**Desktop companion robot**

**Who and why**
- Developers, schools and hobbyists want a friendly robot for a desk that sees, listens, talks and shows mood by moving.
- It has a turning body, a moving head and two moving antennas, but no arms.
- The buyer sells robot kits online. Its customers open, repair and extend their robots with hand tools.

**Volume**
- 10,000 a year.

**Size and mass**
- Body up to 175 mm across.
- Up to 350 mm high to the top of the head, and 500 mm with antennas.
- Up to 1.8 kg.

**Movement**
- Body turns at least 140° each way, and a quarter turn takes under 1 s.
- Head turns 50° on the body, and nods and tilts 35° each way in gestures.
- Head sinks at least 25 mm to sleep, and wakes without help.
- Antennas swing 150° each way and survive being pushed aside.

**Loads**
- The head carries a 50 g hat.
- People pat the head: 20 N on the crown.
- Carried by hand, any way up, with bumps of 10 g.
- It never tips over through its own movements.

**Senses and power**
- Camera view at least 90° wide, from the middle of the face.
- Understands speech while it is talking itself.
- On-board computer with wireless.
- Two hours on battery in ordinary use: mostly listening, with some gestures.
- Mates with our adapter (7.3 V, 5 A, 5.5 x 2.5 mm barrel plug) and a USB-C cable.

**Environment**
- Dry rooms, 10 to 35 °C.

**Maker**
- A consumer-electronics firm with assembly lines. It and its suppliers offer machining, die casting, wire and sheet forming, moulding of plastics and rubber, printing, cutting of soft sheet, and circuit boards.

**Design reasoning**

## What the movements ask for

The head, with computer, camera and antenna drives, comes to an estimated 300 g, or 350 g with the hat. What turns on the base is about 1 kg. Three cases size the joints:

- **Quarter turn in 1 s.** With all the mass at the shell, inertia is 1 kg × 0.0775² = 0.006 kg m². Speeding up and braking evenly takes 6.3 rad/s², so 0.04 N m at a peak of 180°/s.
- **Pat.** The neck bears 20 N plus 3.4 N of head and hat.
- **Pat at the head's edge.** 20 N × 74 mm = 1.5 N m bends the joint between body and base.

## Which joints carry the character

| Choice | Option | Result |
|---|---|---|
| Body turn | Body straight on the servo's horn | 1.5 N m over screws 8.5 mm apart pulls about 175 N on threads 3 mm deep: rejected |
| | **Ball bearing 85 x 110 x 13 mm, servo in its bore** | The same moment is about 15 N across the races, and leads pass inside |
| Neck | Stacked servos | Lift needs a slide as well, and each stage carries the next: rejected |
| | Three cranks and rods | Nod, tilt and lift, but no turn of the head on the body: rejected |
| | **Six cranks and rods** | All the movements, with the motors in the body and an open middle for leads |
| Antenna | Straight wire | 0.5 N at the tip bends it about 12°: rejected |
| | **Wire with a coil** | The coil adds about 30° at the same push |

The battery sits low in a 146 mm base. The foot, turning body and head stack above it.

## Turning the body without twisting off its leads

The yaw servo rides on a turning plate, and its horn is screwed to the fixed foot. It gives 0.9 N m at stall and 0.18 N m lasting, against the 0.04 N m needed. Its free speed is 480°/s.

Foot and plate are moulded, then their bearing seats are milled, because moulding alone won't hold a bearing fit. Leads rise through a fixed sleeve 31.5 mm behind the axis and lie in one loose turn above the servo. One spoke joins the servo's bed to the plate's rim, so the sleeve has a free path over ±160°. Two lugs stop the body at 163°.

## A neck that folds down

Six servos stand in three pairs round the body, horns inward. Each has a 40 mm crank and an 85 mm rod. With the head level, cranks raised 60° hold the platform 236 mm above the desk. To sleep, it sinks to 182 mm, moved 22 mm back and nodded 14°.

At the working height of 212.5 mm a crank stands 26° above level. A rod's vertical load then acts on an effective arm of 45 mm (36 mm across, plus 17 mm up times the rod's slope of 0.52).

- Head and hat: 3.4 N / 6 × 45 mm = 0.026 N m. The servo gives 0.104 N m lasting.
- Central pat: 23.4 N / 6 × 45 mm = 0.18 N m. The servo stalls at 0.52 N m.

At stall a crank puts 13 N into a rod square to it. A 2.7 mm steel rod 85 mm long buckles near 690 N (π²EI/L²).

A carrier holds the servos' feet and a cap holds their tops. The speaker fires upward from a closed box in the middle.

## Head and face

The rear shell is the head's frame. It is screwed to the neck platform and carries the antenna drives, fan and control board. The fan draws outside air through its own duct. Four microphones listen through a cover in the crown, each sealed by a foam ring.

The camera looks through the bridge between the eyes. The window's front edge is 4.3 mm from the axis and 2 mm ahead of the lens barrel, which leaves the 102° view clear.

Each antenna leans back 5°, so that it passes behind the other's hub.

## Making ten thousand

| Pieces | Material | Process and what it asks |
|---|---|---|
| Base, lid, foot, turning plate, body and head shells | ABS | Injection moulding: walls mostly 2.2 to 2.5 mm, 0.6° draft |
| Small holders, antenna housing, eye caps | ABS | Injection moulding |
| Servo carrier, servo cap, neck platform | PC | Injection moulding: holds shape beside warm servos, needs wider screw pilots |
| Eye frame, domes | PC | Injection moulding |
| Cranks, six each | Aluminium 5052-H32, 1.9 mm | Stamping: flat outline |
| Bearing clamp | Galvanised steel DX51D | Stamping |
| Rods, six each | Stainless steel 304 | Cut wire, M3 threads rolled |
| Antennas | Spring steel, 1.3 mm | Wire bending, blackened |
| Pads, gaskets | EPDM, foam | Die cutting |
| Boards | FR4 | Etched and reflowed |

Short screw lugs moulded inside the upper shell would lock its core. Four separate lugs are therefore bonded in, each placed by a small rib.

Bought in: nine servos, bearing, ball ends, battery, speaker, computer module, fan, camera and lenses.

## Power and leads

Two lithium iron phosphate cells give 6.4 V × 2 Ah = 12.8 Wh. Nine stalled servos would take 13.6 A at 5 V, or 68 W. The adapter gives 36 W, so the cells supply the rest.

Between body and head the leads form a loose coil among the rods. Slit sleeves with cable ties grip them at both ends of each moving span.

## Building and opening it

1. Yaw servo, turning plate, bearing, clamp and lower shell go onto the foot, and the horn's screws go in last.
2. Leads come up, then the neck goes in as a unit.
3. The platform joins the rods, and the upper shell goes on and is screwed from below.
4. The base goes on with battery and power board.
5. The rear shell, drives, boards, face and antennas follow.

For service, four screws open the head from behind, and four release the base from below. The shell's screws can then be reached beside the foot. Cable ties must be cut and replaced.

## Check against the brief

| Target | Verdict |
|---|---|
| Body 175 mm | Met: 155 mm |
| Height 350 / 500 mm | Met: 310 / 453 mm at working height; at most about 345 / 495 mm with the head fully raised and tilted |
| 1.8 kg | Met: 1.6 kg |
| Body turn 140°, quarter turn in 1 s | Met: 160°; the speed by calculation |
| Head turn 50° | Met as a gesture: 65° with the head raised |
| Nod and tilt 35° | Met as gestures: 40°, with the head shifted to clear the rim |
| Sleep 25 mm, wake alone | Met for travel: 30 mm. Waking to be tested |
| Antennas 150° | Met with the head bowed and the other antenna out: 180° each way. Some head poses leave less, so the motion program brings both there ahead of a wide swing, which then starts later and costs the head its pose |
| Antennas pushed aside | To be tested |
| 50 g hat | Met with the head level: 0.026 of 0.104 N m lasting |
| 20 N pat | Missed off centre, where the neck gives way; at the centre it holds for a moment, above the servos' lasting torque. Before release the body's rim must get soft stops that take the load when the head tips; their height has to be worked out, and may cost some tilt and sinking, but must leave 35° and 25 mm |
| Carried any way up, 10 g bumps | To be tested after two changes: 0.3 kg × 98 m/s² = 29 N exceeds the pat, so the soft stops must take it too, and upside down without power the cranks need end stops short of dead centre |
| No tipping | Met at rest: a head 60 mm off centre moves the whole mass 13 mm, and the pads reach 48 mm. Fast moves to be tested, and the head's acceleration capped to suit |
| View 90° | Met: 102° |
| Speech while talking | To be tested |
| Two hours | To be tested: allows 6.4 W on average before converter losses, estimated use 5.5 W. Computer and fan alone can draw 5.7 W; unless listening takes much less, the battery must grow |
| Adapter, USB-C | USB-C met by the panel socket. Adapter not shown: the panel has a window, but the power board's 5.5 x 2.5 mm jack for 5 A isn't in the model yet |
| On-board computer, wireless | Met: Compute Module 4 with radio and aerial |
| Opened, repaired, extended with hand tools | Met: screws, nuts and cable ties hold what must come apart, and additions can plug into the USB-C socket or the neck servos' free bus sockets |
| 10 to 35 °C | To be tested |

The model doesn't yet have the soft stops on the body's rim, the cranks' end stops or the power jack.

These weak spots stay open:

- With a hat, tilts over about 25° and the full head turn are estimated to exceed the servos' lasting torque, so they can't be held; the neck needs stronger servos or a lifting spring.
- At its working height the head tilts only about 18° before it must rise or shift; the motion program has to see to that.
- There are no brakes, so the head sinks when power goes; the soft stops must catch it.
- Hard, constant movement empties the battery well before two hours; the buyer has yet to be asked whether that matters.

design.py (build123d, millimetres) builds the pieces and their assembly, and ends with product, the parts list, where each made piece names the folder of its shop programs. Its other words: bodies: what moves as one, the first standing still; joins: how the copies of a body hold; joints: a tree, each at 0 in the pose drawn; after: joints that move first; loops: pins that close a linkage; cables: drawn only; order: each copy with the way it comes from, and how far; show: about six seconds of the product at work; yearly: how many are made in a year; spec: the ratings, loads, sizes and flows of such a product; turn: leaves its place by turning; drives: what moves each axis; tools: tool points with their payload. Part 1 of 3:

FILE: design.py
"""Reachy Mini: a desktop robot with a turning body, a head on six rods and two antennas."""
import functools
import math

from build123d import *


# Mouldings and their screws
DRAFT = 0.6
WALL, SHELL_WALL, RIB = 2.2, 2.4, 1.6
SMALL, MEDIUM, LARGE = 2, 2.5, 2.9  # tapping screws
PILOT = {SMALL: 1.6, MEDIUM: 2.0, LARGE: 2.3}
PC_PILOT = {MEDIUM: 2.15, LARGE: 2.5}  # wider in polycarbonate, which cracks round a tight screw
CLEAR = {SMALL: 2.2, MEDIUM: 2.8, LARGE: 3.2}
BOSS = {SMALL: 4.2, MEDIUM: 5.2, LARGE: 6.0}
WELL = {MEDIUM: 6.0, LARGE: 6.6}
WELL_WALL = 1.8
BOARD_T = 1.6
FOAM_T, FOAM_GAP, FOAM_PAD = 2, 1.3, 12  # every foam piece is squeezed by 35 %
LEAD_IN, SOCKET_H, SOCKET_WALL, SOCKET_PLAY = 0.3, 2, 1.2, 0.2  # the mouths of pilot holes, and the sockets that locate a post
KEYHOLE, KEYHOLE_THROAT, KEYHOLE_OUT = 3.1, 2.2, 1.8  # guides a thin lead
YAW_BORE, NECK_BORE, SLEEVE_WALL, SLEEVE_SLIT, SLEEVE_H = 5.6, 8.2, 1.1, 2.4, 7.5  # slit sleeves grip the leads at both ends of each moving span
TIE_W, TIE_T, TIE_HEAD, TIE_DOWN = 2.5, 1, (3.4, 4.4), 3.5

# Bus servos of the 330 size: the origin is the middle of the horn's face
SERVO_W, SERVO_L, SERVO_D, SERVO_NOSE = 20, 34, 23, 9.5
HORN_D, HORN_H, HORN_CIRCLE, HORN_SHAFT = 16, 3, 12, 8
SERVO_HOLES = [(x, y) for x in (-8, 8) for y in (7.5, -22.5)]
SOCKET_Y, SOCKET_W, SOCKET_DEEP, SOCKET_LONG = -10, 10, 4, 15
HORN_HOLES = [(HORN_CIRCLE / 2 * math.cos(a), HORN_CIRCLE / 2 * math.sin(a)) for a in (math.radians(45 + 90 * k) for k in range(4))]
SERVO_TAIL, SERVO_BACK = SERVO_L - SERVO_NOSE, HORN_H + SERVO_D

# Base and its lid
BASE_R, BASE_TOP, BASE_SEAM, BASE_REVEAL = 73, 39, 27.2, 0.7
BASE_UNDER, BASE_FLOOR, BASE_LIP = 0.5, 3, 30.4
GRIP_ANGLE, GRIP_W, GRIP_TOP, GRIP_DEEP = -30, 8, 21.5, 0.8  # the upright recess at front left
PANEL_Y, PANEL_W, PANEL_TOP = 64, 62, 23.5  # socket panel at the back
JACK_X, JACK_Z, JACK_WINDOW = -20, 16.2, (10, 12)  # the jack's body, 9 x 11, fills it and ends flush with the panel
SWITCH_X, SWITCH_Z, SWITCH_SLOT = -3.5, 12.8, (6, 3.4)
LAMP_X, LAMP_Z, LAMP_HOLE = {"charging": -12, "low": 4.9}, 12.6, 3.3
USB_X, USB_Z, USB_EARS, USB_BODY = 18.5, 17, 17, (12, 18, 8)
PAD_D, PAD_T, PAD_PITCH = 14, 1.5, 82
BASE_SCREWS = [(side * x, y) for side in (-1, 1) for x, y in ((43, -22), (47, 15))]  # a trapezium, so the foot fits one way only
BASE_SEAT, LID_OPENING = 24, 41
BATTERY, BATTERY_Y = (68, 37, 19), -27.5
STRAP_PITCH, STRAP_W, STRAP_T = 47, 12, 2
POWER_BOARD, POWER_Y, POWER_Z = (68, 49), 37, 9
POWER_HOLES = [(-30, -20.5), (30, -20.5), (-30, 20.5), (30, 1)]
RISER_X, RISER_Y, RISER_SLOT, RISER_SLOT_Y = 9, 31, (32, 8.4), 39.4  # where the cables rise through the body
POWER_OUT, POWER_CELLS, PLUG_PITCH, XT30_PITCH = (-25.5, -8.5), (14, -18.5), 3.96, 5

# Foot and yaw joint
FOOT_UNDER, FOOT_TOP, FOOT_R_LOW, FOOT_R_HIGH = 36.8, 54.8, 54.6, 63.1
BEARING_BORE, BEARING_D, BEARING_W, BEARING_RING, BEARING_Z = 85, 110, 13, 3.7, 43.5
BEARING_TOP = BEARING_Z + BEARING_W
OUTER_SEAT, INNER_SEAT, SEAT_STOCK = BEARING_D + 0.02, BEARING_BORE - 0.02, 0.4  # both seats are milled after moulding
CLAMP_IN, CLAMP_OUT, CLAMP_T, CLAMP_CIRCLE, CLAMP_SCREWS = 52.3, 61, 1.21, 58, 6
PINCH = 0.3  # each clamp meets its ring this much before its bosses; a ring may be 0.2 under its width
GUIDE_Y, GUIDE_TOP, PLUG_WINDOW = 31.5, 65.5, (16, 12.5)  # the fixed sleeve that takes the leads past all that turns; the spoke would reach it at 165 degrees
TURN_FLANGE, TURN_TOP, TURN_OPENING, TURN_CIRCLE, TURN_BOSS = 45.4, 53.7, 36.4, 39.3, 5.6
TURN_HUB, TURN_BED, TURN_SPOKE, TURN_KEY = 14, (25, 26.3), 7, (6, 3)  # the servo's bed: width and reach; the key: width and depth
YAW_RANGE, YAW_HUB, YAW_FLOAT = 160, 3.3, 0.1  # the foot's seat is milled true to the horn's screws, which carry the torque and go in last
YAW_STOP, STOP_H = (40.5, 45, 6), 1.9  # two lugs meet 3 degrees past the range and save the cables

# Body: the flanks' handles as (radius, height), the rim as (y, height), angles from the front toward +x
BODY_UNDER, SEAM, LIP_TOP, REVEAL = 55.5, 107, 110.2, 0.2
LOWER_FLANK = ((62.8, BODY_UNDER), (68.5, 58.3), (77.2, 79.7), (77.5, SEAM))
UPPER_FLANK = ((77.5, SEAM + REVEAL), (77.1, 143), (70, 184.3), (56.8, 226.5))
RIM = ((-62, 226.5), (-57, 224.5), (-43, 218), (-32, 208.5), (-24, 196), (-17, 183.5), (-11, 179.5), (-3, 181.5), (15, 189), (33, 195), (50, 200), (70, 204))
LIP_R, LIP_PLAY, SKIRT_R, DECK = 76.1, 0.4, 61.5, 60.2
WELL_R, WELL_ANGLES = 71.2, (-39, 39, -141, 141)  # the four tall screw recesses lie outside the foot, each 39 degrees from the front or the back, to pass the servos
NICK_R, NICK_ANGLE = 61.3, 32.5  # the two nicks in the lower edge
LUG_W, LUG_H, LUG_FACE, LUG_BOND = 12, 12, 72.7, 0.1  # the upper shell's four screw bosses, each on a foot that lies against its wall
LUG_KEY_R, LUG_KEY_W, LUG_KEY_Z = 73.9, 1, LIP_TOP + 2  # a low rib sets each one's place and height
REST_Y, REST_LOW, REST_RIBS, REST_PITCH = 60.6, 172, 11, 4.4  # upright ribs under the back lip, so that no ball screw can hook there

# Neck: three pairs of servos, horns inward. In a pair's frame x is radial and y tangential
PAIRS = (60, 180, 300)
CRANK, ROD, CRANK_Z, CRANK_OFFSET = 40, 85, 120, SERVO_W / 2
CRANK_LOW, CRANK_HIGH = -48, 80
HORN_R = 43.6
CRANK_T, CRANK_HUB, CRANK_TIP, CRANK_EYE, CRANK_HOLE = 1.9, 18.5, 9, 5, 2.7
BALL_D, BALL_SCREW, BALL_NECK, BALL_LONG, BALL_SHORT, BALL_SWING = 7, 2.5, 3.4, 5, 4, 42
EYE_D, EYE_W, END_SHANK, END_LENGTH, END_THREAD = 9.6, 2.2, 4.5, 14, 7
ROD_D, ROD_WIRE = 3, 2.7
BALL_R = HORN_R - CRANK_T - BALL_LONG
TOP_R, TOP_OFFSET = 29.2, 7
CARRIER_Z, CARRIER_CORNER, CARRIER_CIRCLE, POCKET_TOP, PEDESTAL_SIDE = 82, 58, 52, 104, 61
SEAT_Z, CAP_Z = CRANK_Z - SERVO_TAIL, CRANK_Z + SERVO_NOSE + FOAM_GAP
CASE_IN, CASE_OUT = HORN_R + HORN_H, HORN_R + SERVO_BACK
CAP_POST, CAP_SKIRT, CAP_HUB, CAP_SPOKE, CAP_PAD, SERVO_PLAY = (56, 24), 6, 8, 4.4, 62, 0.15
SERVO_WALL, SERVO_SCREW_Y = 2, CRANK_OFFSET - SERVO_HOLES[-1][0]  # each servo's back is screwed to the carrier below and to the cap above
CARRIER_POSTS = (6.6, 6.6, 7.6)  # the front one is thicker, so the carrier fits one way only
SPEAKER_W, SPEAKER_CUT, SPEAKER_PITCH, SPEAKER_HOLE, SPEAKER_Z = 52, 48, 42, 3.4, 117.5
SPEAKER_DEEP, SPEAKER_TRAY, SPEAKER_MAGNET, SPEAKER_FLANGE = 32, 18, 40, 0.8
SPEAKER_GASKET, MIC_GASKET, SPEAKER_TAG = (53, 47), (8, 2), (3, 22)
PLATFORM_UNDER, PLATFORM_TOP, PLATFORM_FACE, PLATFORM_WALL = -3.4, 9.5, 23, 2
NECK_HOLE, PLATFORM_WINDOW, BUNDLE_Y, TOP_PILOT = 23, (14, 10), 4.5, 9
NECK_CIRCLES, NECK_SPIGOT = (17, 17, 16), 1.2  # three spigots enter the head; the front one stands further in, so the head fits one way only
NECK_POSE = dict(x=1, z=212.5, roll=1)

# Head: x to the right, y up, z forward, from the head's middle
HEAD_W, HEAD_H, HEAD_D, HEAD_SEAM, HEAD_LIP, HEAD_RISE = 149, 87.4, 88, 22, 2.5, 53.7
HEAD_SKIRT, HEAD_LIP_IN = 1.1, 1.3  # the face's skirt and the rear shell's lip, from the outside in
HEAD_FULLNESS, FACE_FLAT, BACK_FLAT = {1: 0.925, -1: 0.98}, (34, 13), (42, 17)  # the chin is squarer than the crown
FACE_CURVE = ((0, 0), (0.012, 0.68), (0.24, 1), (1, 1))  # handles of the edge curve: (way in, way forward)
BACK_CURVE = ((0, 0), (0.025, 0.9), (0.11, 1), (1, 1))
HEAD_SCREWS = [(-61, -16), (61, -16), (-23, 27.5), (23, 27.5)]
NECK_LAND, VENT_W, VENT_L, VENT_PITCH, OUTLET_AT, OUTLET_L = -39.5, 2.2, 22, 4.6, (34, -2), 18
EYE_X, EYE_Y = 32, -2.5
LARGE_EYE, SMALL_EYE = (42.6, 37, 40, 6.5), (34, 28, 30, 5)  # rim, bore, dome, the dome's rise
EYES = ((-EYE_X, LARGE_EYE), (EYE_X, SMALL_EYE))
RIM_FRONT, DOME_SEAT, DOME_FLANGE, DOME_WALL, COLLAR_Z, CAP_BACK = 46, 43.2, 1.2, 1.5, 39.5, 34.5
BRIDGE_H, BRIDGE_BACK, BRIDGE_FRONT, BRIDGE_SEAT = 6, 42, 45, 43.3
WINDOW, WINDOW_FLARE = (8.6, 4.8), 30  # passes the camera's 102 x 67 degrees
EAR_OUT, EYE_PLAY, LENS_BARREL, LENS_HEAD, LENS_Z, LOCK_RING = 5, 0.25, 12, 16, 36.5, (15, 2)
CAMERA, CAMERA_SHIFT, CAMERA_Z = (25, 23.8, 1.1), 2.5, 33.6  # Raspberry Pi Camera Module 3 Wide
CAMERA_BARREL, CAMERA_BLOCK, CAMERA_HIGH, BARREL_PLAY = 6.95, (10.8, 5), 9.4, 0.3
CAMERA_HOLES = [(-10.5, 0), (-10.5, 12.5), (10.5, 12.5), (10.5, 0)]  # the last screw goes through the bridge, and its head shows
HOLDER_Z, HOLDER_T, HOLDER_SCREWS = 28.6, 2, [(0, -15.5), (0, 21.5)]
MIC_COVER_W, MIC_COVER_BACK, MIC_LAP, MIC_GAP, MIC_LEGS = 90, -13, 2, 0.25, (-8.5, 20)
MIC_BOARD, MIC_Y, MIC_Z = (82, 22, 1), 36, 7
MICS, MIC_SCREWS, MIC_PORT = (-36, -12, 12, 36), (-27, 27), 1.4
HOUSING_Z, HOUSING_T, HOUSING_SEAT = -7, 2, -30
HOUSING_SCREWS = [(-22.5, 12), (22.5, 12), (-36, -17), (36, -17)]
CONTROL_BOARD, CONTROL_Y, CONTROL_Z = (100, 52), -4.5, 8.4
CONTROL_HOLES = [(x, y) for x in (-46, 46) for y in (-21.5, 17.5)]
CONTROL_PLUGS = {"neck 1": -36.5, "neck 2": -25, "yaw": -13.5, "neck 3": -2, "fan": 9, "speaker": 18}  # x along the lower edge; all open toward the face
PLUG_ROW, ANTENNA_PLUG_X, USB_PLUG, POWER_PLUG = 22.3, 35, (-19, -10), (36, 0.5)
MODULE, MODULE_STACK, MODULE_HOLES = (55, 40, 1.2), 1.5, [(x, y) for x in (-24, 24) for y in (-16.5, 16.5)]
MODULE_PLUG, CHIP_H, SINK_H = (2.5, 16.96), 2, 7
FAN_W, FAN_T, FAN_PITCH, FAN_BORE, FAN_HUB, FAN_BLADES, FAN_BOSS, DUCT_END = 30, 10, 24, 27.6, 16, 7, 4.6, -19
AERIAL, AERIAL_AT, AERIAL_PLUG, AERIAL_PLUG_H, SINK_NOTCH = (22, 8, 0.3), (-38, -4), 24, 2.5, 7  # a mated U.FL plug

# Antennas
ANTENNA_X, ANTENNA_Y, ANTENNA_SPREAD, ANTENNA_RANGE = 54.5, 15.5, 11.5, 180
ANTENNA_HORN_Z = HOUSING_Z - SERVO_BACK
ADAPTER_D, ADAPTER_BASE, WIRE_PLANE, HOLDER_NOSE, HOLDER_SKIRT = 19.6, 1.8, 15, 19, 3.3
WIRE, WIRE_BEND, STEM, ANTENNA_LENGTH = 1.3, 2.6, 41, 173
RAKE, RAKE_AT, RAKE_R = 5, 21, 13  # each wire leans back, to pass behind the other's hub
COIL_R, COIL_PITCH, COIL_TURNS = 4.5, 2.7, 8
TIP_D, TIP_LENGTH, TIP_END = 2.9, 13, 2
ADAPTER_TOP = WIRE_PLANE + WIRE / 2

CUT = Mode.SUBTRACT
ON_FLOOR = (Align.CENTER, Align.CENTER, Align.MIN)


def lean(root, tip):
    """What the draft takes off a side between two heights."""
    return abs(tip - root) * math.tan(math.radians(DRAFT))


def around(radius, angle):
    """The point at that radius, so many degrees from the front toward +x."""
    return radius * math.sin(math.radians(angle)), -radius * math.cos(math.radians(angle))


def facing(angle):
    """The frame whose x points that way."""
    return Rot(0, 0, angle - 90)


def peg(d, root, tip, mode=Mode.ADD):
    """A boss or core pin at each current location: d across at its tip, growing toward its root."""
    radii = (d / 2 + lean(root, tip), d / 2)
    add(Solid.make_cone(*(radii if tip > root else radii[::-1]), abs(tip - root), Plane.XY.offset(min(root, tip))), mode=mode)


def lead_in(d, mouth, end):
    """A chamfer at the mouth of a hole at each current location."""
    add(Solid.make_cone(d / 2 + LEAD_IN, d / 2 - LEAD_IN, 2 * LEAD_IN, Plane((0, 0, mouth), z_dir=(0, 0, end - mouth))), mode=CUT)


def pilot(d, mouth, end):
    """A drafted hole with a lead-in at each current location, d across half way down."""
    peg(d - lean(mouth, end), mouth, end, CUT)
    lead_in(d, mouth, end)


def socket_for(d, root, tip):
    """A collar at each current location, which takes the end of a post d across."""
    peg(d + SOCKET_PLAY + 2 * SOCKET_WALL, root, tip)
    pilot(d + SOCKET_PLAY, tip, root)


def pin(d, z0, z1, mode=CUT):
    """A straight hole, or a round body, at each current location."""
    add(Solid.make_cylinder(d / 2, abs(z1 - z0), Plane.XY.offset(min(z0, z1))), mode=mode)


def blade(x0, x1, y0, y1, root, tip, mode=Mode.ADD):
    """A rib, wall or pocket at each current location: these sizes at its tip, growing toward its root."""
    grow, w, d = lean(root, tip), x1 - x0, y1 - y0
    low, high = (grow, 0) if tip > root else (0, grow)
    plane = Plane((x0 - low, y1 + low, min(root, tip)), (1, 0, 0), (0, -1, 0))
    add(Solid.make_wedge(w + 2 * low, abs(tip - root), d + 2 * low, low - high, low - high, w + low + high, d + low + high, plane), mode=mode)


def block(x0, x1, y0, y1, z0, z1, mode=Mode.ADD):
    add(Solid.make_box(x1 - x0, y1 - y0, z1 - z0, Plane((x0, y0, z0))), mode=mode)


def keyhole(z0, z1):
    """At each current location, with its throat toward -x."""
    pin(KEYHOLE, z0, z1)
    block(-2 * KEYHOLE_OUT, 0, -KEYHOLE_THROAT / 2, KEYHOLE_THROAT / 2, z0, z1, CUT)


def sleeve_way(bore, under, tip):
    """The bore of a sleeve at each current location, and its slit toward -x."""
    peg(bore, under, tip, CUT)
    blade(-bore / 2 - SLEEVE_WALL - 3, 0, -SLEEVE_SLIT / 2, SLEEVE_SLIT / 2, under, tip, CUT)


def sleeve(bore, under, tip):
    """Leads are pressed in through its slit, and a cable tie draws it shut on them."""
    peg(bore + 2 * SLEEVE_WALL, under, tip)
    sleeve_way(bore, under, tip)


def turned(*points, mode=Mode.ADD):
    """A ring or disc of that (radius, height) section about z."""
    add(Solid.revolve(Face(Wire.make_polygon([(r, 0, z) for r, z in points])), 360, Axis.Z), mode=mode)


SHELL_WELLS = [around(WELL_R, a) for a in WELL_ANGLES]
NICKS = [around(NICK_R, side * NICK_ANGLE) for side in (-1, 1)]
TURN_SCREWS = [around(TURN_CIRCLE, 45 + 90 * k) for k in range(4)]
CARRIER_SCREWS = [around(CARRIER_CIRCLE, a + 60) for a in PAIRS]
CAP_SCREWS = [tuple((facing(a) * Pos(CAP_POST[0], side * CAP_POST[1])).position)[:2] for a in PAIRS for side in (-1, 1)]
SPEAKER_SCREWS = [(x * SPEAKER_PITCH / 2, y * SPEAKER_PITCH / 2) for x in (-1, 1) for y in (-1, 1)]
NECK_SCREWS = [around(r, a + 60) for r, a in zip(NECK_CIRCLES, PAIRS)]
SERVO_SCREW_Z = [CRANK_Z + y for x, y in SERVO_HOLES[:2]]
STRAP_SCREWS = [(0, BATTERY_Y + side * STRAP_PITCH / 2) for side in (-1, 1)]
PADS = [(x * PAD_PITCH / 2, y * PAD_PITCH / 2) for x in (-1, 1) for y in (-1, 1)]
FAN_SCREWS = [(x * FAN_PITCH / 2, y * FAN_PITCH / 2) for x in (-1, 1) for y in (-1, 1)]
EYE_SCREWS = [(x, EYE_Y + side * (eye[0] / 2 + EAR_OUT)) for x, eye in EYES for side in (-1, 1)]
STRAP_Z = BASE_FLOOR + BATTERY[2] + FOAM_GAP
LID_RECESS = FOOT_R_LOW + 0.3
YAW_HORN_Z = BEARING_Z - HORN_H
LIP_FRONT = HEAD_SEAM + HEAD_LIP
NECK_PAD = PLATFORM_TOP - HEAD_RISE
CLAMP_SEAT = BEARING_TOP - PINCH
LENS_CLEAR = CAMERA_Z + CAMERA_HIGH + BARREL_PLAY
GUIDE, RISER, BUNDLE = Pos(0, GUIDE_Y) * facing(180), Pos(-RISER_X, RISER_Y) * facing(0), Pos(0, BUNDLE_Y) * facing(180)
RISER_TOP, HUB_TOP, BUNDLE_TOP = CARRIER_Z + WALL + SLEEVE_H, CAP_Z + WALL + SLEEVE_H, PLATFORM_UNDER + PLATFORM_WALL + SLEEVE_H
KEYHOLE_Y = RISER_SLOT_Y - RISER_SLOT[1] / 2 - KEYHOLE_OUT
HEAD_WELL = WELL[MEDIUM] + 2 * WELL_WALL - 0.4


# ---------------------------------------------------------------- base

def make_base():
    low_r, lip, panel = BASE_R - lean(BASE_UNDER, BASE_SEAM) - 0.1, BASE_R - 1 - LIP_PLAY, PANEL_W / 2
    with BuildPart() as base:
        blade(-panel - WALL, panel + WALL, PANEL_Y - WALL, BASE_R, BASE_FLOOR - 1, PANEL_TOP + WALL)
        pin(2 * (BASE_R - 1.2), 0, BASE_SEAM, Mode.INTERSECT)
        turned((0, BASE_UNDER), (low_r - 0.5, BASE_UNDER), (low_r, BASE_UNDER + 0.5), (BASE_R, BASE_SEAM), (lip, BASE_SEAM),
               (lip - 0.05, BASE_LIP - 0.3), (lip - 0.25, BASE_LIP), (lip - 1.1, BASE_LIP),
               (low_r - SHELL_WALL, BASE_FLOOR + 1), (low_r - SHELL_WALL - 1, BASE_FLOOR), (0, BASE_FLOOR))
        blade(-panel, panel, PANEL_Y, BASE_R + 5, 0, PANEL_TOP, CUT)
        with Locations(facing(GRIP_ANGLE)):
            blade(BASE_R - GRIP_DEEP - 0.1, BASE_R + 5, -GRIP_W / 2, GRIP_W / 2, 0, GRIP_TOP, CUT)
        with Locations((0, BATTERY_Y)):  # battery pocket
            x, y = BATTERY[0] / 2 + 0.3, BATTERY[1] / 2 + 0.3
            blade(-x - RIB, x + RIB, -y - RIB, y + RIB, BASE_FLOOR, BASE_FLOOR + 7)
            blade(-x, x, -y, y, BASE_FLOOR + 7, BASE_FLOOR, CUT)
        with Locations(*STRAP_SCREWS):
            peg(BOSS[MEDIUM], BASE_FLOOR, STRAP_Z)
            blade(-RIB / 2, RIB / 2, -4, 4, BASE_FLOOR, BASE_FLOOR + 5)
            peg(PILOT[MEDIUM] - 0.25, STRAP_Z, BASE_FLOOR + 7, CUT)
        with Locations(*[(x, POWER_Y + y) for x, y in POWER_HOLES]):
            peg(BOSS[MEDIUM], BASE_FLOOR, POWER_Z)
            pilot(PILOT[MEDIUM], POWER_Z, BASE_FLOOR - 1)
        with Locations(*BASE_SCREWS):
            peg(WELL[LARGE] + 2 * WELL_WALL, BASE_FLOOR, BASE_SEAT + WALL)
            socket_for(BOSS[LARGE], BASE_SEAT + WALL, BASE_SEAT + WALL + SOCKET_H)
            peg(WELL[LARGE], 0, BASE_SEAT, CUT)
            pin(CLEAR[LARGE], BASE_SEAT, BASE_TOP)
        with Locations(*PADS):
            pin(PAD_D + 0.6, 0, PAD_T)
        with BuildSketch(Plane.XZ.offset(-PANEL_Y - 1)):  # inlet, switch, lamps and data port
            with Locations((JACK_X, JACK_Z)):
                RectangleRounded(*JACK_WINDOW, 0.5)
            with Locations((SWITCH_X, SWITCH_Z)):
                RectangleRounded(*SWITCH_SLOT, 0.5)
            with Locations(*[(x, LAMP_Z) for x in LAMP_X.values()]):
                Circle(LAMP_HOLE / 2)
            with Locations((USB_X, USB_Z)):
                SlotOverall(12.6, 6.6)
                with GridLocations(USB_EARS, 0, 2, 1):
                    Circle(CLEAR[SMALL] / 2)
        extrude(amount=WALL + 2, mode=CUT)
    return base.part


def make_base_lid():
    skirt, under = BASE_SEAM + BASE_REVEAL, BASE_TOP - WALL
    with BuildPart() as lid:
        turned((BASE_R, skirt), (BASE_R - 0.15, BASE_TOP - 0.6), (BASE_R - 0.75, BASE_TOP), (LID_RECESS + 1.2, BASE_TOP), (LID_RECESS, FOOT_UNDER),
               (LID_OPENING, FOOT_UNDER), (LID_OPENING, FOOT_UNDER - WALL), (LID_RECESS + 1.3, FOOT_UNDER - WALL), (LID_RECESS + 2.5, under),
               (BASE_R - SHELL_WALL - 1, under), (BASE_R - SHELL_WALL - 0.1, under - 1), (BASE_R - SHELL_WALL, BASE_LIP),
               (BASE_R - 1, BASE_LIP), (BASE_R - 0.95, skirt))
        with Locations(*BASE_SCREWS):
            pin(BOSS[LARGE] + 0.6, BASE_LIP, BASE_TOP)
    return lid.part


def make_base_pad():
    with BuildPart() as pad:
        Cylinder(PAD_D / 2, PAD_T, align=ON_FLOOR)
    return pad.part


def make_battery_strap():
    with BuildPart() as strap:
        with BuildSketch():
            RectangleRounded(STRAP_W, STRAP_PITCH + 8, 3)
            with GridLocations(0, STRAP_PITCH, 1, 2):
                Circle(CLEAR[MEDIUM] / 2, mode=CUT)
        extrude(amount=STRAP_T)
        with GridLocations(STRAP_W - 3, 0, 2, 1):
            blade(-0.6, 0.6, -STRAP_PITCH / 2, STRAP_PITCH / 2, STRAP_T, STRAP_T + 3)
    return strap.part


def make_foam_pad():  # takes up the play over the battery and each neck servo
    with BuildPart() as pad:
        Cylinder(FOAM_PAD / 2, FOAM_T, align=ON_FLOOR)
    return pad.part


def make_cable_tie(bore):  # drawn tight round a sleeve, and cut off
    inside = bore / 2 + SLEEVE_WALL + lean(0, TIE_DOWN) / 2
    with BuildPart() as tie:
        pin(2 * (inside + TIE_T), 0, TIE_W, Mode.ADD)
        block(inside, inside + TIE_HEAD[0], -TIE_HEAD[1] / 2, TIE_HEAD[1] / 2, -0.6, TIE_W + 0.6)
        pin(2 * inside, -1, TIE_W + 1)
    return tie.part


def make_battery():  # two 18650 cells in a sleeve
    with BuildPart() as battery:
        with BuildSketch(Plane.YZ):
            with Locations((0, BATTERY[2] / 2)):
                RectangleRounded(BATTERY[1], BATTERY[2], 9)
        extrude(amount=BATTERY[0] / 2, both=True)
    return battery.part


def bare_board(size, holes, thickness=BOARD_T, hole=CLEAR[MEDIUM] - 0.1):
    with BuildPart() as board:
        with BuildSketch():
            RectangleRounded(*size, 2)
            with Locations(*holes):
                Circle(hole / 2, mode=CUT)
        extrude(amount=thickness)
    return board.part


def make_power_board():
    return bare_board(POWER_BOARD, POWER_HOLES)


def make_usb_socket():  # the panel end of the USB-C extension; the mouth is the standard's 8.34 x 2.56
    with BuildPart() as socket:
        with BuildSketch(Plane.XZ):
            SlotOverall(USB_EARS + 6, USB_BODY[2])
        extrude(amount=6)
        with BuildSketch(Plane.XZ):
            RectangleRounded(USB_BODY[0], USB_BODY[2] - 1, 2)
        extrude(amount=USB_BODY[1])
        with BuildSketch(Plane.XZ):
            SlotOverall(12, 6)
        extrude(amount=-WALL)
        with BuildSketch(Plane.XZ.offset(-WALL)):
            SlotOverall(8.34, 2.56)
            Rectangle(6.7, 0.7, mode=CUT)
        extrude(amount=6.2, mode=CUT)
        with BuildSketch(Plane.XZ):
            with GridLocations(USB_EARS, 0, 2, 1):
                Circle(PILOT[SMALL] / 2)
        extrude(amount=6, mode=CUT)
    return socket.part


# ---------------------------------------------------------------- yaw joint

def foot_radius(z):
    return FOOT_R_LOW + (FOOT_R_HIGH - FOOT_R_LOW) * (z - FOOT_UNDER) / (FOOT_TOP - FOOT_UNDER)


def foot_moulding():
    floor, ledge, seat = FOOT_UNDER + WALL, BEARING_Z + 4, BEARING_D / 2
    with BuildPart() as foot:
        with PolarLocations(0, 2 * CLAMP_SCREWS):  # ribs that centre the bearing
            blade(seat - 1, FOOT_R_HIGH, -RIB / 2, RIB / 2, ledge - 1, FOOT_TOP - 0.5)
        with PolarLocations(CLAMP_CIRCLE, CLAMP_SCREWS):
            peg(BOSS[SMALL] + 0.6, ledge - 1, CLAMP_SEAT)
        turned((0, BEARING_Z), (foot_radius(BEARING_Z) - 1, BEARING_Z), (foot_radius(BEARING_TOP) - 1, BEARING_TOP), (0, BEARING_TOP), mode=Mode.INTERSECT)
        turned((0, FOOT_UNDER), (FOOT_R_LOW, FOOT_UNDER), (foot_radius(FOOT_TOP - 1), FOOT_TOP - 1), (FOOT_R_HIGH - 0.45, FOOT_TOP), (FOOT_R_HIGH - SHELL_WALL - 0.3, FOOT_TOP),
               (foot_radius(ledge) - SHELL_WALL - 0.3, ledge), (seat - 2, ledge), (seat - 2.3, floor), (HORN_D / 2 + 0.6, floor),
               (HORN_D / 2 + 0.3, YAW_HORN_Z), (0, YAW_HORN_Z))
        turned((0, BEARING_Z), (seat - SEAT_STOCK, BEARING_Z), (seat - SEAT_STOCK + 0.15, FOOT_TOP - 1.6), (seat + 0.5, FOOT_TOP - 0.5), (0, FOOT_TOP - 0.5), mode=CUT)
        with PolarLocations(CLAMP_CIRCLE, CLAMP_SCREWS):
            pilot(PILOT[SMALL], CLAMP_SEAT, BEARING_TOP - 5.6)
        with Locations(*BASE_SCREWS):
            peg(BOSS[LARGE], FOOT_UNDER, BASE_SEAT + WALL)
            pilot(PILOT[LARGE], BASE_SEAT + WALL, floor)
        with Locations(*HORN_HOLES):
            pin(SMALL + 2 * YAW_FLOAT, FOOT_UNDER, YAW_HORN_Z)
            pin(BOSS[SMALL] + 2 * YAW_FLOAT, FOOT_UNDER, YAW_HORN_Z - YAW_HUB)
        blade(-YAW_STOP[2], YAW_STOP[2], *YAW_STOP[:2], floor, floor + STOP_H)
        with BuildSketch(Plane.XY.offset(FOOT_UNDER)):  # the plugs pass here
            with Locations((0, GUIDE_Y - YAW_BORE / 2 - SLEEVE_WALL - 0.6 - PLUG_WINDOW[1] / 2)):
                RectangleRounded(*PLUG_WINDOW, 3)
        extrude(amount=WALL, mode=CUT)
        with Locations(GUIDE):
            sleeve(YAW_BORE, FOOT_UNDER, GUIDE_TOP)
    return foot.part


def make_foot():
    with BuildPart() as foot:
        add(foot_moulding())
        turned((TURN_FLANGE, BEARING_Z), (OUTER_SEAT / 2, BEARING_Z), (OUTER_SEAT / 2, BEARING_TOP), (TURN_FLANGE, BEARING_TOP), mode=CUT)
    return foot.part


def make_bearing_outer_ring():  # 6817; its balls, cage and shields are one with this ring
    out, gap = BEARING_D / 2, BEARING_BORE / 2 + BEARING_RING + 0.05
    with BuildPart() as ring:
        turned((out - BEARING_RING, 0), (out - 0.6, 0), (out, 0.6), (out, BEARING_W - 0.6), (out - 0.6, BEARING_W), (out - BEARING_RING, BEARING_W),
               (out - BEARING_RING, BEARING_W - 0.5), (gap, BEARING_W - 0.5), (gap, BEARING_W / 2 + 2.05), (gap + 1, BEARING_W / 2 + 1.05),
               (gap + 1, BEARING_W / 2 - 1.05), (gap, BEARING_W / 2 - 2.05), (gap, 0.5), (out - BEARING_RING, 0.5))
    return ring.part


def make_bearing_inner_ring():
    bore, out = BEARING_BORE / 2, BEARING_BORE / 2 + BEARING_RING
    with BuildPart() as ring:
        turned((bore + 0.6, 0), (out, 0), (out, BEARING_W / 2 - 2), (out + 1, BEARING_W / 2 - 1), (out + 1, BEARING_W / 2 + 1), (out, BEARING_W / 2 + 2),
               (out, BEARING_W), (bore + 0.6, BEARING_W), (bore, BEARING_W - 0.6), (bore, 0.6))
    return ring.part


def make_bearing_clamp():
    with BuildPart() as clamp:
        with BuildSketch():
            Circle(CLAMP_OUT)
            Circle(CLAMP_IN, mode=CUT)
            with PolarLocations(CLAMP_CIRCLE, CLAMP_SCREWS):
                Circle(CLEAR[SMALL] / 2, mode=CUT)
        extrude(amount=CLAMP_T)
    return clamp.part


def turning_plate_moulding():
    under, seat = BEARING_Z - WALL, BEARING_BORE / 2
    with BuildPart() as plate:
        turned((0, under), (TURN_FLANGE, under), (TURN_FLANGE, BEARING_Z), (seat + SEAT_STOCK, BEARING_Z), (seat + SEAT_STOCK - 0.15, TURN_TOP - 0.85), (seat - 0.6, TURN_TOP),
               (seat - 2, TURN_TOP), (seat - 2.15, BEARING_Z), (0, BEARING_Z))
        with Locations(*TURN_SCREWS):
            peg(TURN_BOSS, BEARING_Z, TURN_TOP)
            pilot(PILOT[LARGE], TURN_TOP, BEARING_Z)
        blade(-TURN_KEY[0] / 2 - 0.1, TURN_KEY[0] / 2 + 0.1, -TURN_FLANGE, -TURN_OPENING, TURN_TOP, TURN_TOP - TURN_KEY[1], CUT)  # for the lower shell's key
        blade(-YAW_STOP[2], YAW_STOP[2], -YAW_STOP[1], -YAW_STOP[0], under, under - STOP_H)
        with BuildSketch(mode=Mode.PRIVATE) as bed:  # the servo's bed
            Rectangle(TURN_BED[0], TURN_FLANGE, align=(Align.CENTER, Align.MAX))
            Circle(TURN_BED[1], mode=Mode.INTERSECT)
            Circle(TURN_HUB)
            Rectangle(TURN_SPOKE, TURN_FLANGE, align=(Align.CENTER, Align.MAX))
        with BuildSketch(Plane.XY.offset(under)):  # the way of the foot's sleeve, all round but for the spoke
            Circle(TURN_OPENING - 0.1)
            add(bed.sketch, mode=CUT)
            Circle(HORN_D / 2 + 0.7)
            with Locations(*SERVO_HOLES):
                Circle(CLEAR[SMALL] / 2)
        extrude(amount=WALL, mode=CUT)
        with GridLocations(SERVO_W + RIB + 0.6, 0, 2, 1):  # the servo's cradle
            blade(-RIB / 2, RIB / 2, SERVO_HOLES[1][1], SERVO_NOSE / 2, BEARING_Z, BEARING_Z + 6)
        with GridLocations(TURN_SPOKE - RIB - 0.2, 0, 2, 1):  # the spoke's ribs
            blade(-RIB / 2, RIB / 2, 1.5 - seat, -SERVO_TAIL - 0.4, BEARING_Z, BEARING_Z + 6)
    return plate.part


def make_turning_plate():
    with BuildPart() as plate:
        add(turning_plate_moulding())
        turned((INNER_SEAT / 2, BEARING_Z), (TURN_FLANGE, BEARING_Z), (TURN_FLANGE, TURN_TOP), (INNER_SEAT / 2, TURN_TOP), mode=CUT)
    return plate.part


# ---------------------------------------------------------------- body

def flank(rows, inset=0, start=0):
    """Points of a shell's flank, moved in by inset."""
    curve = Edge.make_bezier(*rows)
    steps = [start + (1 - start) * k / 12 for k in range(13)]
    return [((curve @ t).X - inset / max((curve % t).Y, 0.75), (curve @ t).Y) for t in steps]


@functools.cache
def barrel(rows, inset):
    """All that lies inside a shell's flank, less inset."""
    points = flank(rows, inset)
    with BuildPart() as solid:
        with BuildSketch(Plane.XZ):
            with BuildLine():
                Spline(*points)
                Polyline(points[-1], (0, points[-1][1]), (0, points[0][1]), points[0])
            make_face()
        revolve(axis=Axis.Z)
    return solid.part


def neck_scoop(drop=0):
    """What the rim takes off the upper shell: a high bib, a notch at each side and a low back."""
    points = [(y, z - drop) for y, z in RIM]
    with BuildPart() as scoop:
        with BuildSketch(Plane.YZ):
            with BuildLine():
                Spline(*points)
                Polyline(points[-1], (points[-1][0], 240), (points[0][0], 240), points[0])
            make_face()
        extrude(amount=90, both=True)
    return scoop.part


def make_lower_shell():
    outer, inner = flank(LOWER_FLANK), flank(LOWER_FLANK, SHELL_WALL, 0.13)
    spigot, shoulder, low = BEARING_BORE / 2 - 0.03, TURN_FLANGE, TURN_TOP + PINCH
    with BuildPart() as shell:
        with Locations(*SHELL_WELLS):
            peg(WELL[MEDIUM] + 2 * WELL_WALL - 0.4, DECK + 0.7, SEAM - 1)
        add(barrel(LOWER_FLANK, SHELL_WALL / 2), mode=Mode.INTERSECT)
        with BuildSketch(Plane.XZ):
            with BuildLine():
                Spline(*outer)
                Polyline(outer[-1], (LIP_R, SEAM), (LIP_R - 0.05, LIP_TOP - 0.2), (LIP_R - 0.2, LIP_TOP), (inner[-1][0] + 0.04, LIP_TOP), inner[-1])
                Spline(*inner)
                Polyline(inner[0], (inner[0][0] - 1.2, inner[0][1]), (SKIRT_R + 0.8, DECK + WALL), (shoulder + 0.7, DECK + WALL), (shoulder - 1.3, BEARING_TOP + WALL),
                         (TURN_OPENING, BEARING_TOP + WALL), (TURN_OPENING, BEARING_TOP), (spigot - 2, BEARING_TOP), (spigot - 1.9, low), (spigot - 0.5, low),
                         (spigot, low + 0.5), (spigot, BEARING_TOP), (shoulder, BEARING_TOP), (shoulder + 2, DECK), (SKIRT_R - 0.1, DECK), (SKIRT_R, BODY_UNDER), outer[0])
            make_face()
        revolve(axis=Axis.Z)
        with Locations(*SHELL_WELLS):
            peg(WELL[MEDIUM] + 2 * WELL_WALL - 0.5, SEAM - 1, LIP_TOP)
            peg(WELL[MEDIUM], BODY_UNDER - 1, LIP_TOP - WALL, CUT)
            pin(CLEAR[MEDIUM], SEAM, LIP_TOP)
        with Locations(*NICKS):
            peg(WELL[MEDIUM] + 0.4, BODY_UNDER - 1, DECK, CUT)
        with Locations(*TURN_SCREWS):
            peg(TURN_BOSS, BEARING_TOP, low)
            pin(CLEAR[LARGE], low, BEARING_TOP + WALL)
        blade(-TURN_KEY[0] / 2, TURN_KEY[0] / 2, 0.7 - spigot, 1.8 - spigot, low, TURN_TOP - TURN_KEY[1] + 0.5)  # the key in the turning plate's rim
        for place, post in zip(CARRIER_SCREWS, CARRIER_POSTS):
            with Locations(place):
                peg(post, DECK + WALL, CARRIER_Z)
                peg(CLEAR[LARGE], DECK, CARRIER_Z - 9, CUT)
                pilot(PILOT[LARGE], CARRIER_Z, CARRIER_Z - 9)
    return shell.part


def make_upper_shell():
    with BuildPart() as shell:
        with Locations(*map(facing, WELL_ANGLES)):
            blade(LUG_KEY_R, LIP_R + 2, -LUG_KEY_W / 2, LUG_KEY_W / 2, REST_LOW, LUG_KEY_Z)
        with GridLocations(REST_PITCH, 0, REST_RIBS, 1):
            blade(-0.45, 0.45, REST_Y, LIP_R, UPPER_FLANK[-1][1], REST_LOW)
        add(barrel(UPPER_FLANK, SHELL_WALL / 2 + 0.3), mode=Mode.INTERSECT)
        add(barrel(UPPER_FLANK, 0) - barrel(UPPER_FLANK, SHELL_WALL))
        peg(2 * (LIP_R + LIP_PLAY), SEAM, LIP_TOP, CUT)
        add(neck_scoop(), mode=CUT)
    return shell.part


def make_shell_lug():  # bonded in: moulded with the shell, a short boss would lock the core, and a pillar would sink the skin
    top, groove = LIP_TOP + LUG_H, LUG_KEY_W / 2 + 0.15
    with BuildPart() as lug:
        blade(LUG_FACE, LIP_R, -LUG_W / 2, LUG_W / 2, LIP_TOP, top)
        add(barrel(UPPER_FLANK, SHELL_WALL + LUG_BOND), mode=Mode.INTERSECT)
        with Locations((WELL_R, 0)):
            peg(BOSS[MEDIUM], LIP_TOP, top)
            pilot(PILOT[MEDIUM], LIP_TOP, top)
        blade(LUG_KEY_R - 0.15, LIP_R, -groove, groove, top, LUG_KEY_Z, CUT)
    return lug.part


# ---------------------------------------------------------------- neck

def make_servo_case():
    with BuildPart() as case:
        with BuildSketch(Plane.XY.offset(-SERVO_BACK)):
            with Locations((0, SERVO_NOSE - SERVO_L / 2)):
                RectangleRounded(SERVO_W, SERVO_L, 2)
        extrude(amount=SERVO_D)
        pin(HORN_SHAFT + 0.1, -HORN_H - 8, -HORN_H)
        with Locations(*SERVO_HOLES):
            pin(PILOT[SMALL], -HORN_H - 7, -HORN_H)
            pin(PILOT[SMALL], -SERVO_BACK, -SERVO_BACK + 7)
        with Locations((-SERVO_W / 2, SOCKET_Y), (SERVO_W / 2, SOCKET_Y)):  # two three-pin sockets
            block(-SOCKET_DEEP, SOCKET_DEEP, -SOCKET_W / 2, SOCKET_W / 2, -SERVO_BACK, -SERVO_BACK + SOCKET_LONG, CUT)
    return case.part


def make_servo_horn():
    with BuildPart() as horn:
        pin(HORN_D, -HORN_H + 0.15, 0, Mode.ADD)
        pin(HORN_SHAFT, -HORN_H - 7.9, -1, Mode.ADD)
        pin(4.6, -1.2, 0)
        block(HORN_D / 2 - 0.8, HORN_D, -0.5, 0.5, -HORN_H, 0, CUT)  # the index mark: a crank points this way
        with Locations(*HORN_HOLES):
            pin(PILOT[SMALL], -HORN_H, 0)
    return horn.part


def pedestal_outline():
    """Round a pair of servos, with the outer corners cut back for the shell and its screw wells."""
    side, nose, back = SERVO_W + 2.2, CASE_IN - 2.2, CASE_OUT + SERVO_WALL + lean(CARRIER_Z, SERVO_SCREW_Z[1])
    half = [(nose, side), (PEDESTAL_SIDE, side), (back - 3.5, SERVO_W - 2), (back, 8)]
    return [(x, -y) for x, y in half] + half[::-1]


def pedestal_hollow(wall):
    """The three pedestals' outlines, less that wall."""
    with BuildSketch(Plane.XY.offset(CARRIER_Z)) as hollow:
        with Locations(*map(facing, PAIRS)):
            Polygon(*pedestal_outline(), align=None)
        offset(amount=-wall, kind=Kind.INTERSECTION)
    return hollow.sketch


def make_servo_carrier():
    floor, rim = CARRIER_Z + WALL, SPEAKER_Z - FOAM_GAP
    with BuildPart() as carrier:
        with BuildSketch(Plane.XY.offset(CARRIER_Z)):
            RegularPolygon(CASE_IN, 3, major_radius=False, rotation=PAIRS[0] - 30)
            Circle(CARRIER_CORNER, mode=Mode.INTERSECT)
        extrude(amount=WALL)
        with BuildSketch(Plane.XY.offset(CARRIER_Z)):
            with Locations(*map(facing, PAIRS)):
                Polygon(*pedestal_outline(), align=None)
        extrude(amount=POCKET_TOP - CARRIER_Z, taper=DRAFT)
        with Locations(*map(facing, PAIRS)):
            blade(CASE_IN - 2 * SERVO_PLAY, CASE_OUT - lean(SEAT_Z, SERVO_SCREW_Z[1]), -SERVO_W - SERVO_PLAY, SERVO_W + SERVO_PLAY, POCKET_TOP, SEAT_Z, CUT)
            with Locations((0, -17), (0, 17)):
                blade(PEDESTAL_SIDE - 0.5, CASE_OUT + 5, -8, 8, POCKET_TOP, SEAT_Z, CUT)
            with GridLocations(0, 2 * SERVO_SCREW_Y, 1, 2):  # open slots for the servos' screws
                blade(CASE_OUT - 1, CASE_OUT + 4, -CLEAR[SMALL] / 2, CLEAR[SMALL] / 2, POCKET_TOP, SERVO_SCREW_Z[1] - CLEAR[SMALL] / 2, CUT)
        extrude(pedestal_hollow(WALL), amount=SEAT_Z - WALL - CARRIER_Z, taper=DRAFT, mode=CUT)  # cored from below, either side of a rib
        with Locations(*map(facing, PAIRS)):
            blade(CASE_IN - 1, CASE_OUT + 1, -0.7, 0.7, SEAT_Z - WALL, CARRIER_Z)
        with Locations(*CAP_SCREWS):
            peg(BOSS[MEDIUM], CARRIER_Z, CAP_Z)
            peg(CLEAR[MEDIUM], CARRIER_Z, CAP_Z - 18, CUT)
            peg(PC_PILOT[MEDIUM] - 0.3, CAP_Z, CAP_Z - 18, CUT)
            lead_in(PC_PILOT[MEDIUM], CAP_Z, CARRIER_Z)
        for place, post in zip(CARRIER_SCREWS, CARRIER_POSTS):
            with Locations(place):
                socket_for(post, CARRIER_Z, CARRIER_Z - SOCKET_H)
        peg(SPEAKER_W + 0.4, floor, rim)  # the speaker's box
        with PolarLocations(0, 4, 45):
            blade(SPEAKER_W / 2 - 1, SPEAKER_PITCH / math.sqrt(2), -RIB / 2, RIB / 2, floor, rim)
        peg(SPEAKER_CUT - 0.3, rim, floor, CUT)
        with Locations(*[(side * SPEAKER_TAG[0], SPEAKER_TAG[1]) for side in (-1, 1)]):  # each wire nearly fills its hole, so the box stays shut
            pin(1.4, CARRIER_Z, floor)
        with Locations(*SPEAKER_SCREWS):
            peg(BOSS[LARGE], floor, SPEAKER_Z)
            peg(CLEAR[LARGE], CARRIER_Z, SPEAKER_Z - 11, CUT)
            pilot(PC_PILOT[LARGE], SPEAKER_Z, SPEAKER_Z - 11)
        with BuildSketch(Plane.XY.offset(CARRIER_Z)):
            with Locations(*CARRIER_SCREWS):
                Circle(CLEAR[LARGE] / 2)
            with Locations((0, RISER_SLOT_Y)):
                SlotOverall(*RISER_SLOT)
        extrude(amount=WALL, mode=CUT)
        with Locations(*[Pos(x, KEYHOLE_Y) * facing(0) for x in (0, RISER_X)]):
            keyhole(CARRIER_Z, floor)
        with Locations(RISER):
            sleeve(YAW_BORE, CARRIER_Z, RISER_TOP)
    return carrier.part


def make_servo_cap():
    skirt = CAP_Z - CAP_SKIRT
    with BuildPart() as cap:
        with BuildSketch(Plane.XY.offset(CAP_Z)):
            Circle(CAP_HUB)
            with Locations(*map(facing, PAIRS)):
                Polygon(*pedestal_outline(), align=None)
                Rectangle(CASE_IN, CAP_SPOKE, align=(Align.MIN, Align.CENTER))
                with Locations((CAP_POST[0], 0)):
                    SlotCenterToCenter(2 * CAP_POST[1], BOSS[MEDIUM] + 1, rotation=90)
            with Locations(*CAP_SCREWS):
                Circle(CLEAR[MEDIUM] / 2, mode=CUT)
        extrude(amount=WALL)
        with Locations(*map(facing, PAIRS)):
            blade(CASE_IN - 1.8, CASE_IN - SERVO_PLAY, -CAP_SPOKE / 2, CAP_SPOKE / 2, CAP_Z, skirt)
            blade(CASE_OUT + lean(skirt, SERVO_SCREW_Z[0]), CASE_OUT + SERVO_WALL - lean(skirt, SERVO_SCREW_Z[0]), -7, 7, CAP_Z, skirt)
            with GridLocations(0, 2 * SERVO_SCREW_Y, 1, 2):  # open slots for the servos' screws
                blade(CASE_OUT - 1, CASE_OUT + 4, -CLEAR[SMALL] / 2, CLEAR[SMALL] / 2, skirt, SERVO_SCREW_Z[0] + CLEAR[SMALL] / 2, CUT)
            with GridLocations(0, 2 * (SERVO_W + SERVO_PLAY + 0.9), 1, 2):
                blade(CASE_IN, CAP_POST[0] - 4, -0.85, 0.85, CAP_Z, skirt)
            blade(NECK_BORE / 2 + 0.5, CASE_IN + 4, -RIB / 2, RIB / 2, CAP_Z + WALL, CAP_Z + WALL + 2)
            blade(CAP_POST[0] - 0.8, CAP_POST[0] + 0.8, 4 - CAP_POST[1], CAP_POST[1] - 4, CAP_Z + WALL, CAP_Z + WALL + 3)
        with Locations(facing(180)):
            sleeve(NECK_BORE, CAP_Z, HUB_TOP)
    return cap.part


def speaker_basket_radii():
    return SPEAKER_CUT / 2 - 1.5, SPEAKER_CUT / 2 - 2

def make_speaker():  # frame, magnet and tags
    top, low = speaker_basket_radii()
    with BuildPart() as speaker:
        turned((0, -SPEAKER_TRAY), (low, -SPEAKER_TRAY), (top + 0.9, 0), (top + 0.9, SPEAKER_FLANGE), (top, SPEAKER_FLANGE),
               (low - 0.9, -SPEAKER_TRAY + 0.8), (0, -SPEAKER_TRAY + 0.8))
        with PolarLocations(top, 4):
            block(-6, 6, -10, 10, -SPEAKER_TRAY * 0.75, -SPEAKER_TRAY * 0.25, CUT)
        with BuildSketch():
            Circle(SPEAKER_W / 2)
            for turn in (45, -45):
                SlotCenterToCenter(SPEAKER_PITCH * math.sqrt(2), 2 * SPEAKER_HOLE, rotation=turn)
            Circle(top, mode=CUT)
            with Locations(*SPEAKER_SCREWS):
                Circle(SPEAKER_HOLE / 2, mode=CUT)
        extrude(amount=SPEAKER_FLANGE)
        pin(SPEAKER_MAGNET - 2, -SPEAKER_DEEP, -SPEAKER_TRAY, Mode.ADD)
        pin(SPEAKER_MAGNET, -SPEAKER_DEEP + 3, -SPEAKER_TRAY - 3, Mode.ADD)
        with GridLocations(2 * SPEAKER_TAG[0], 0, 2, 1):
            block(-1.2, 1.2, SPEAKER_MAGNET / 2 - 2, SPEAKER_CUT / 2 - 0.8, -SPEAKER_TRAY - 1.5, -SPEAKER_TRAY - 1)
    return speaker.part


def make_speaker_cone():
    edge, low = speaker_basket_radii()[0], -SPEAKER_TRAY + 4
    with BuildPart() as cone:
        with BuildSketch(Plane.XZ):
            with BuildLine():
                for z in (SPEAKER_FLANGE, SPEAKER_FLANGE + 0.4):
                    Line((edge + 2.5, z), (edge - 0.5, z))
                    ThreePointArc((edge - 0.5, z), (edge - 2.5, z + 1.5), (edge - 4.5, z))
                    Line((edge - 4.5, z), (8.6, low + z))
                    ThreePointArc((8.6, low + z), (4.3, low + z + 2.3), (0, low + z + 3))
                Line((edge + 2.5, SPEAKER_FLANGE), (edge + 2.5, SPEAKER_FLANGE + 0.4))
                Line((0, low + SPEAKER_FLANGE + 3), (0, low + SPEAKER_FLANGE + 3.4))
            make_face()
        revolve(axis=Axis.Z)
    return cone.part


def make_speaker_gasket():
    with BuildPart() as gasket:
        pin(SPEAKER_GASKET[0], 0, FOAM_T, Mode.ADD)
        pin(SPEAKER_GASKET[1], 0, FOAM_T)
    return gasket.part


def crank_outline():
    """The ends of the two flanks, where they leave the hub and the tip."""
    slant = math.asin((CRANK_HUB - CRANK_TIP) / 2 / CRANK)
    hub = (CRANK_HUB / 2 * math.sin(slant), CRANK_HUB / 2 * math.cos(slant))
    tip = (CRANK + CRANK_TIP / 2 * math.sin(slant), CRANK_TIP / 2 * math.cos(slant))
    return [hub, (hub[0], -hub[1]), (tip[0], -tip[1]), tip]


def make_crank():
    with BuildPart() as crank:
        with BuildSketch():
            Circle(CRANK_HUB / 2)
            Polygon(*crank_outline(), align=None)
            with Locations((CRANK, 0)):
                Circle(CRANK_TIP / 2)
                Circle(CRANK_HOLE / 2, mode=CUT)
            Circle(CRANK_EYE / 2, mode=CUT)
            with Locations(*HORN_HOLES):
                Circle(CLEAR[SMALL] / 2, mode=CUT)
        extrude(amount=CRANK_T)
    return crank.part


ROD_LENGTH = ROD - 2 * (END_LENGTH - END_THREAD)


def make_rod():
    with BuildPart() as rod:
        pin(ROD_WIRE, 0, ROD_LENGTH, Mode.ADD)
        with Locations((0, 0, 0), (0, 0, ROD_LENGTH - END_THREAD - 1)):
            pin(ROD_D, 0, END_THREAD + 1, Mode.ADD)
    return rod.part


def make_rod_end():
    """The eye's axis is y; the shank points along z."""
    with BuildPart() as end:
        Cylinder(EYE_D / 2, EYE_W, rotation=(90, 0, 0))
        turned((0, BALL_D / 2), (EYE_W / 2 - 0.05, BALL_D / 2), (EYE_W / 2 - 0.05, EYE_D / 2), (END_SHANK / 2, EYE_D / 2 + 2), (END_SHANK / 2, END_LENGTH), (0, END_LENGTH))
        pin(ROD_D, END_LENGTH - END_THREAD - 0.3, END_LENGTH)
        Sphere(BALL_D / 2 + 0.03, mode=CUT)
    return end.part


def make_rod_ball():
    """Its long collar, toward -z, stands the eye off the crank or platform."""
    with BuildPart() as ball:
        Sphere(BALL_D / 2)
        turned((0, -BALL_LONG), (BALL_NECK / 2 + 0.6, -BALL_LONG), (BALL_NECK / 2 + 0.6, -BALL_LONG + 0.5), (BALL_NECK / 2, -BALL_LONG + 1.3), (BALL_NECK / 2, BALL_SHORT), (0, BALL_SHORT))
        pin(BALL_SCREW + 0.06, -BALL_LONG, BALL_SHORT)
    return ball.part


def platform_outline(inset=0):
    face = TOP_R - BALL_LONG - lean(0, PLATFORM_UNDER) + lean(PLATFORM_UNDER, PLATFORM_TOP) - inset
    half = PLATFORM_FACE / 2 - inset * math.tan(math.radians(30))
    return [tuple((facing(a) * Pos(face, side * half)).position)[:2] for a in PAIRS for side in (-1, 1)]


def platform_moulding():
    """The origin is the middle of the six ball centres."""
    floor, face = PLATFORM_UNDER + PLATFORM_WALL, TOP_R - BALL_LONG
    with BuildPart() as platform:
        with BuildSketch(Plane.XY.offset(PLATFORM_TOP)) as outer:
            Polygon(*platform_outline(), align=None)
            fillet(outer.vertices(), 3)
        extrude(amount=PLATFORM_UNDER - PLATFORM_TOP, taper=DRAFT)
        chamfer(platform.edges().group_by(Axis.Z)[0], 0.9)  # room for the rods at full tilt
        with BuildSketch(Plane.XY.offset(PLATFORM_TOP)) as inner:
            Polygon(*platform_outline(PLATFORM_WALL), align=None)
            fillet(inner.vertices(), 1)
        extrude(amount=floor - PLATFORM_TOP, taper=DRAFT, mode=CUT)
        with Locations(*[facing(a) * Pos(0, side * TOP_OFFSET) for a in PAIRS for side in (-1, 1)]):
            blade(face - TOP_PILOT - 1, face - 1, -BOSS[MEDIUM] / 2 + 0.1, BOSS[MEDIUM] / 2 - 0.1, floor, BOSS[MEDIUM] / 2)
        with Locations(*[facing(a + 60) * Pos(r, 0) for r, a in zip(NECK_CIRCLES, PAIRS)]):
            peg(BOSS[MEDIUM], floor, PLATFORM_TOP + NECK_SPIGOT)
            blade(0, 4.6, -RIB / 2, RIB / 2, floor, PLATFORM_TOP - 1)
            pilot(PC_PILOT[MEDIUM], PLATFORM_TOP + NECK_SPIGOT, floor + 0.5)
        with BuildSketch(Plane.XY.offset(PLATFORM_UNDER)):  # the plugs pass here
            with Locations((0, BUNDLE_Y - NECK_BORE / 2 - SLEEVE_WALL - 0.4 - PLATFORM_WINDOW[1] / 2)):
                RectangleRounded(*PLATFORM_WINDOW, 3)
        extrude(amount=PLATFORM_WALL, mode=CUT)
        with Locations(BUNDLE):
            sleeve(NECK_BORE, PLATFORM_UNDER, BUNDLE_TOP)
    return platform.part


TOP_PILOTS = [facing(a) * Pos(TOP_R - BALL_LONG, side * TOP_OFFSET) * Rot(0, 90, 0) for a in PAIRS for side in (-1, 1)]


def make_neck_platform():
    with BuildPart() as platform:
        add(platform_moulding())
        with Locations(*TOP_PILOTS):
            pin(PC_PILOT[MEDIUM], -TOP_PILOT - 2, 1)
    return platform.part


# ---------------------------------------------------------------- head

def head_section(a, b, z):
    """A full oval, 2a wide and 2b high."""
    return Wire([Edge.make_bezier((x * a, 0, z), (x * a, y * k * b, z), (x * k * a, y * b, z), (0, y * b, z)) for y, k in HEAD_FULLNESS.items() for x in (y, -y)])


@functools.cache
def head_half(way, inset):
    """The face (way 1) or the back (way -1) as a solid, less inset; the back reaches past the seam, for its lip."""
    curve, flat, start = (FACE_CURVE, FACE_FLAT, HEAD_SEAM - 1) if way > 0 else (BACK_CURVE, BACK_FLAT, LIP_FRONT + 1)
    edge, a, b, end = Edge.make_bezier(*curve), HEAD_W / 2 - inset, HEAD_H / 2 - inset, way * (HEAD_D / 2 - inset)
    spots = [edge.position_at(k / 14) for k in range(15)]
    return Solid.make_loft([head_section(a + (flat[0] - a) * p.X, b + (flat[1] - b) * p.X, start + (end - start) * p.Y) for p in spots])


def box(x0, x1, y0, y1, z0, z1):
    return Solid.make_box(x1 - x0, y1 - y0, z1 - z0, Plane((x0, y0, z0)))


def layer(z0, z1):
    return box(-HEAD_W, HEAD_W, -HEAD_H, HEAD_H, z0, z1)


def top_window(half, z0, z1):
    return box(-half, half, HEAD_H / 4, HEAD_H, z0, z1)


def bridge_outline(grow):
    """The bar between the eyes, flowing into their rims."""
    with BuildSketch() as bridge:
        Rectangle(2 * EYE_X, BRIDGE_H + 2 * grow)
        for x, eye in EYES:
            with Locations((x, 0)):
                Circle(eye[0] / 2 - 0.2 + grow)
        fillet([v for v in bridge.vertices() if abs(abs(v.Y) - BRIDGE_H / 2 - grow) < 0.01], 2 - grow)
        for x, eye in EYES:
            with Locations((x, 0)):
                Circle(eye[0] / 2 - 0.8, mode=CUT)
        Rectangle(2 * EYE_X - 20, 3 * BRIDGE_H, mode=Mode.INTERSECT)
    return bridge.sketch
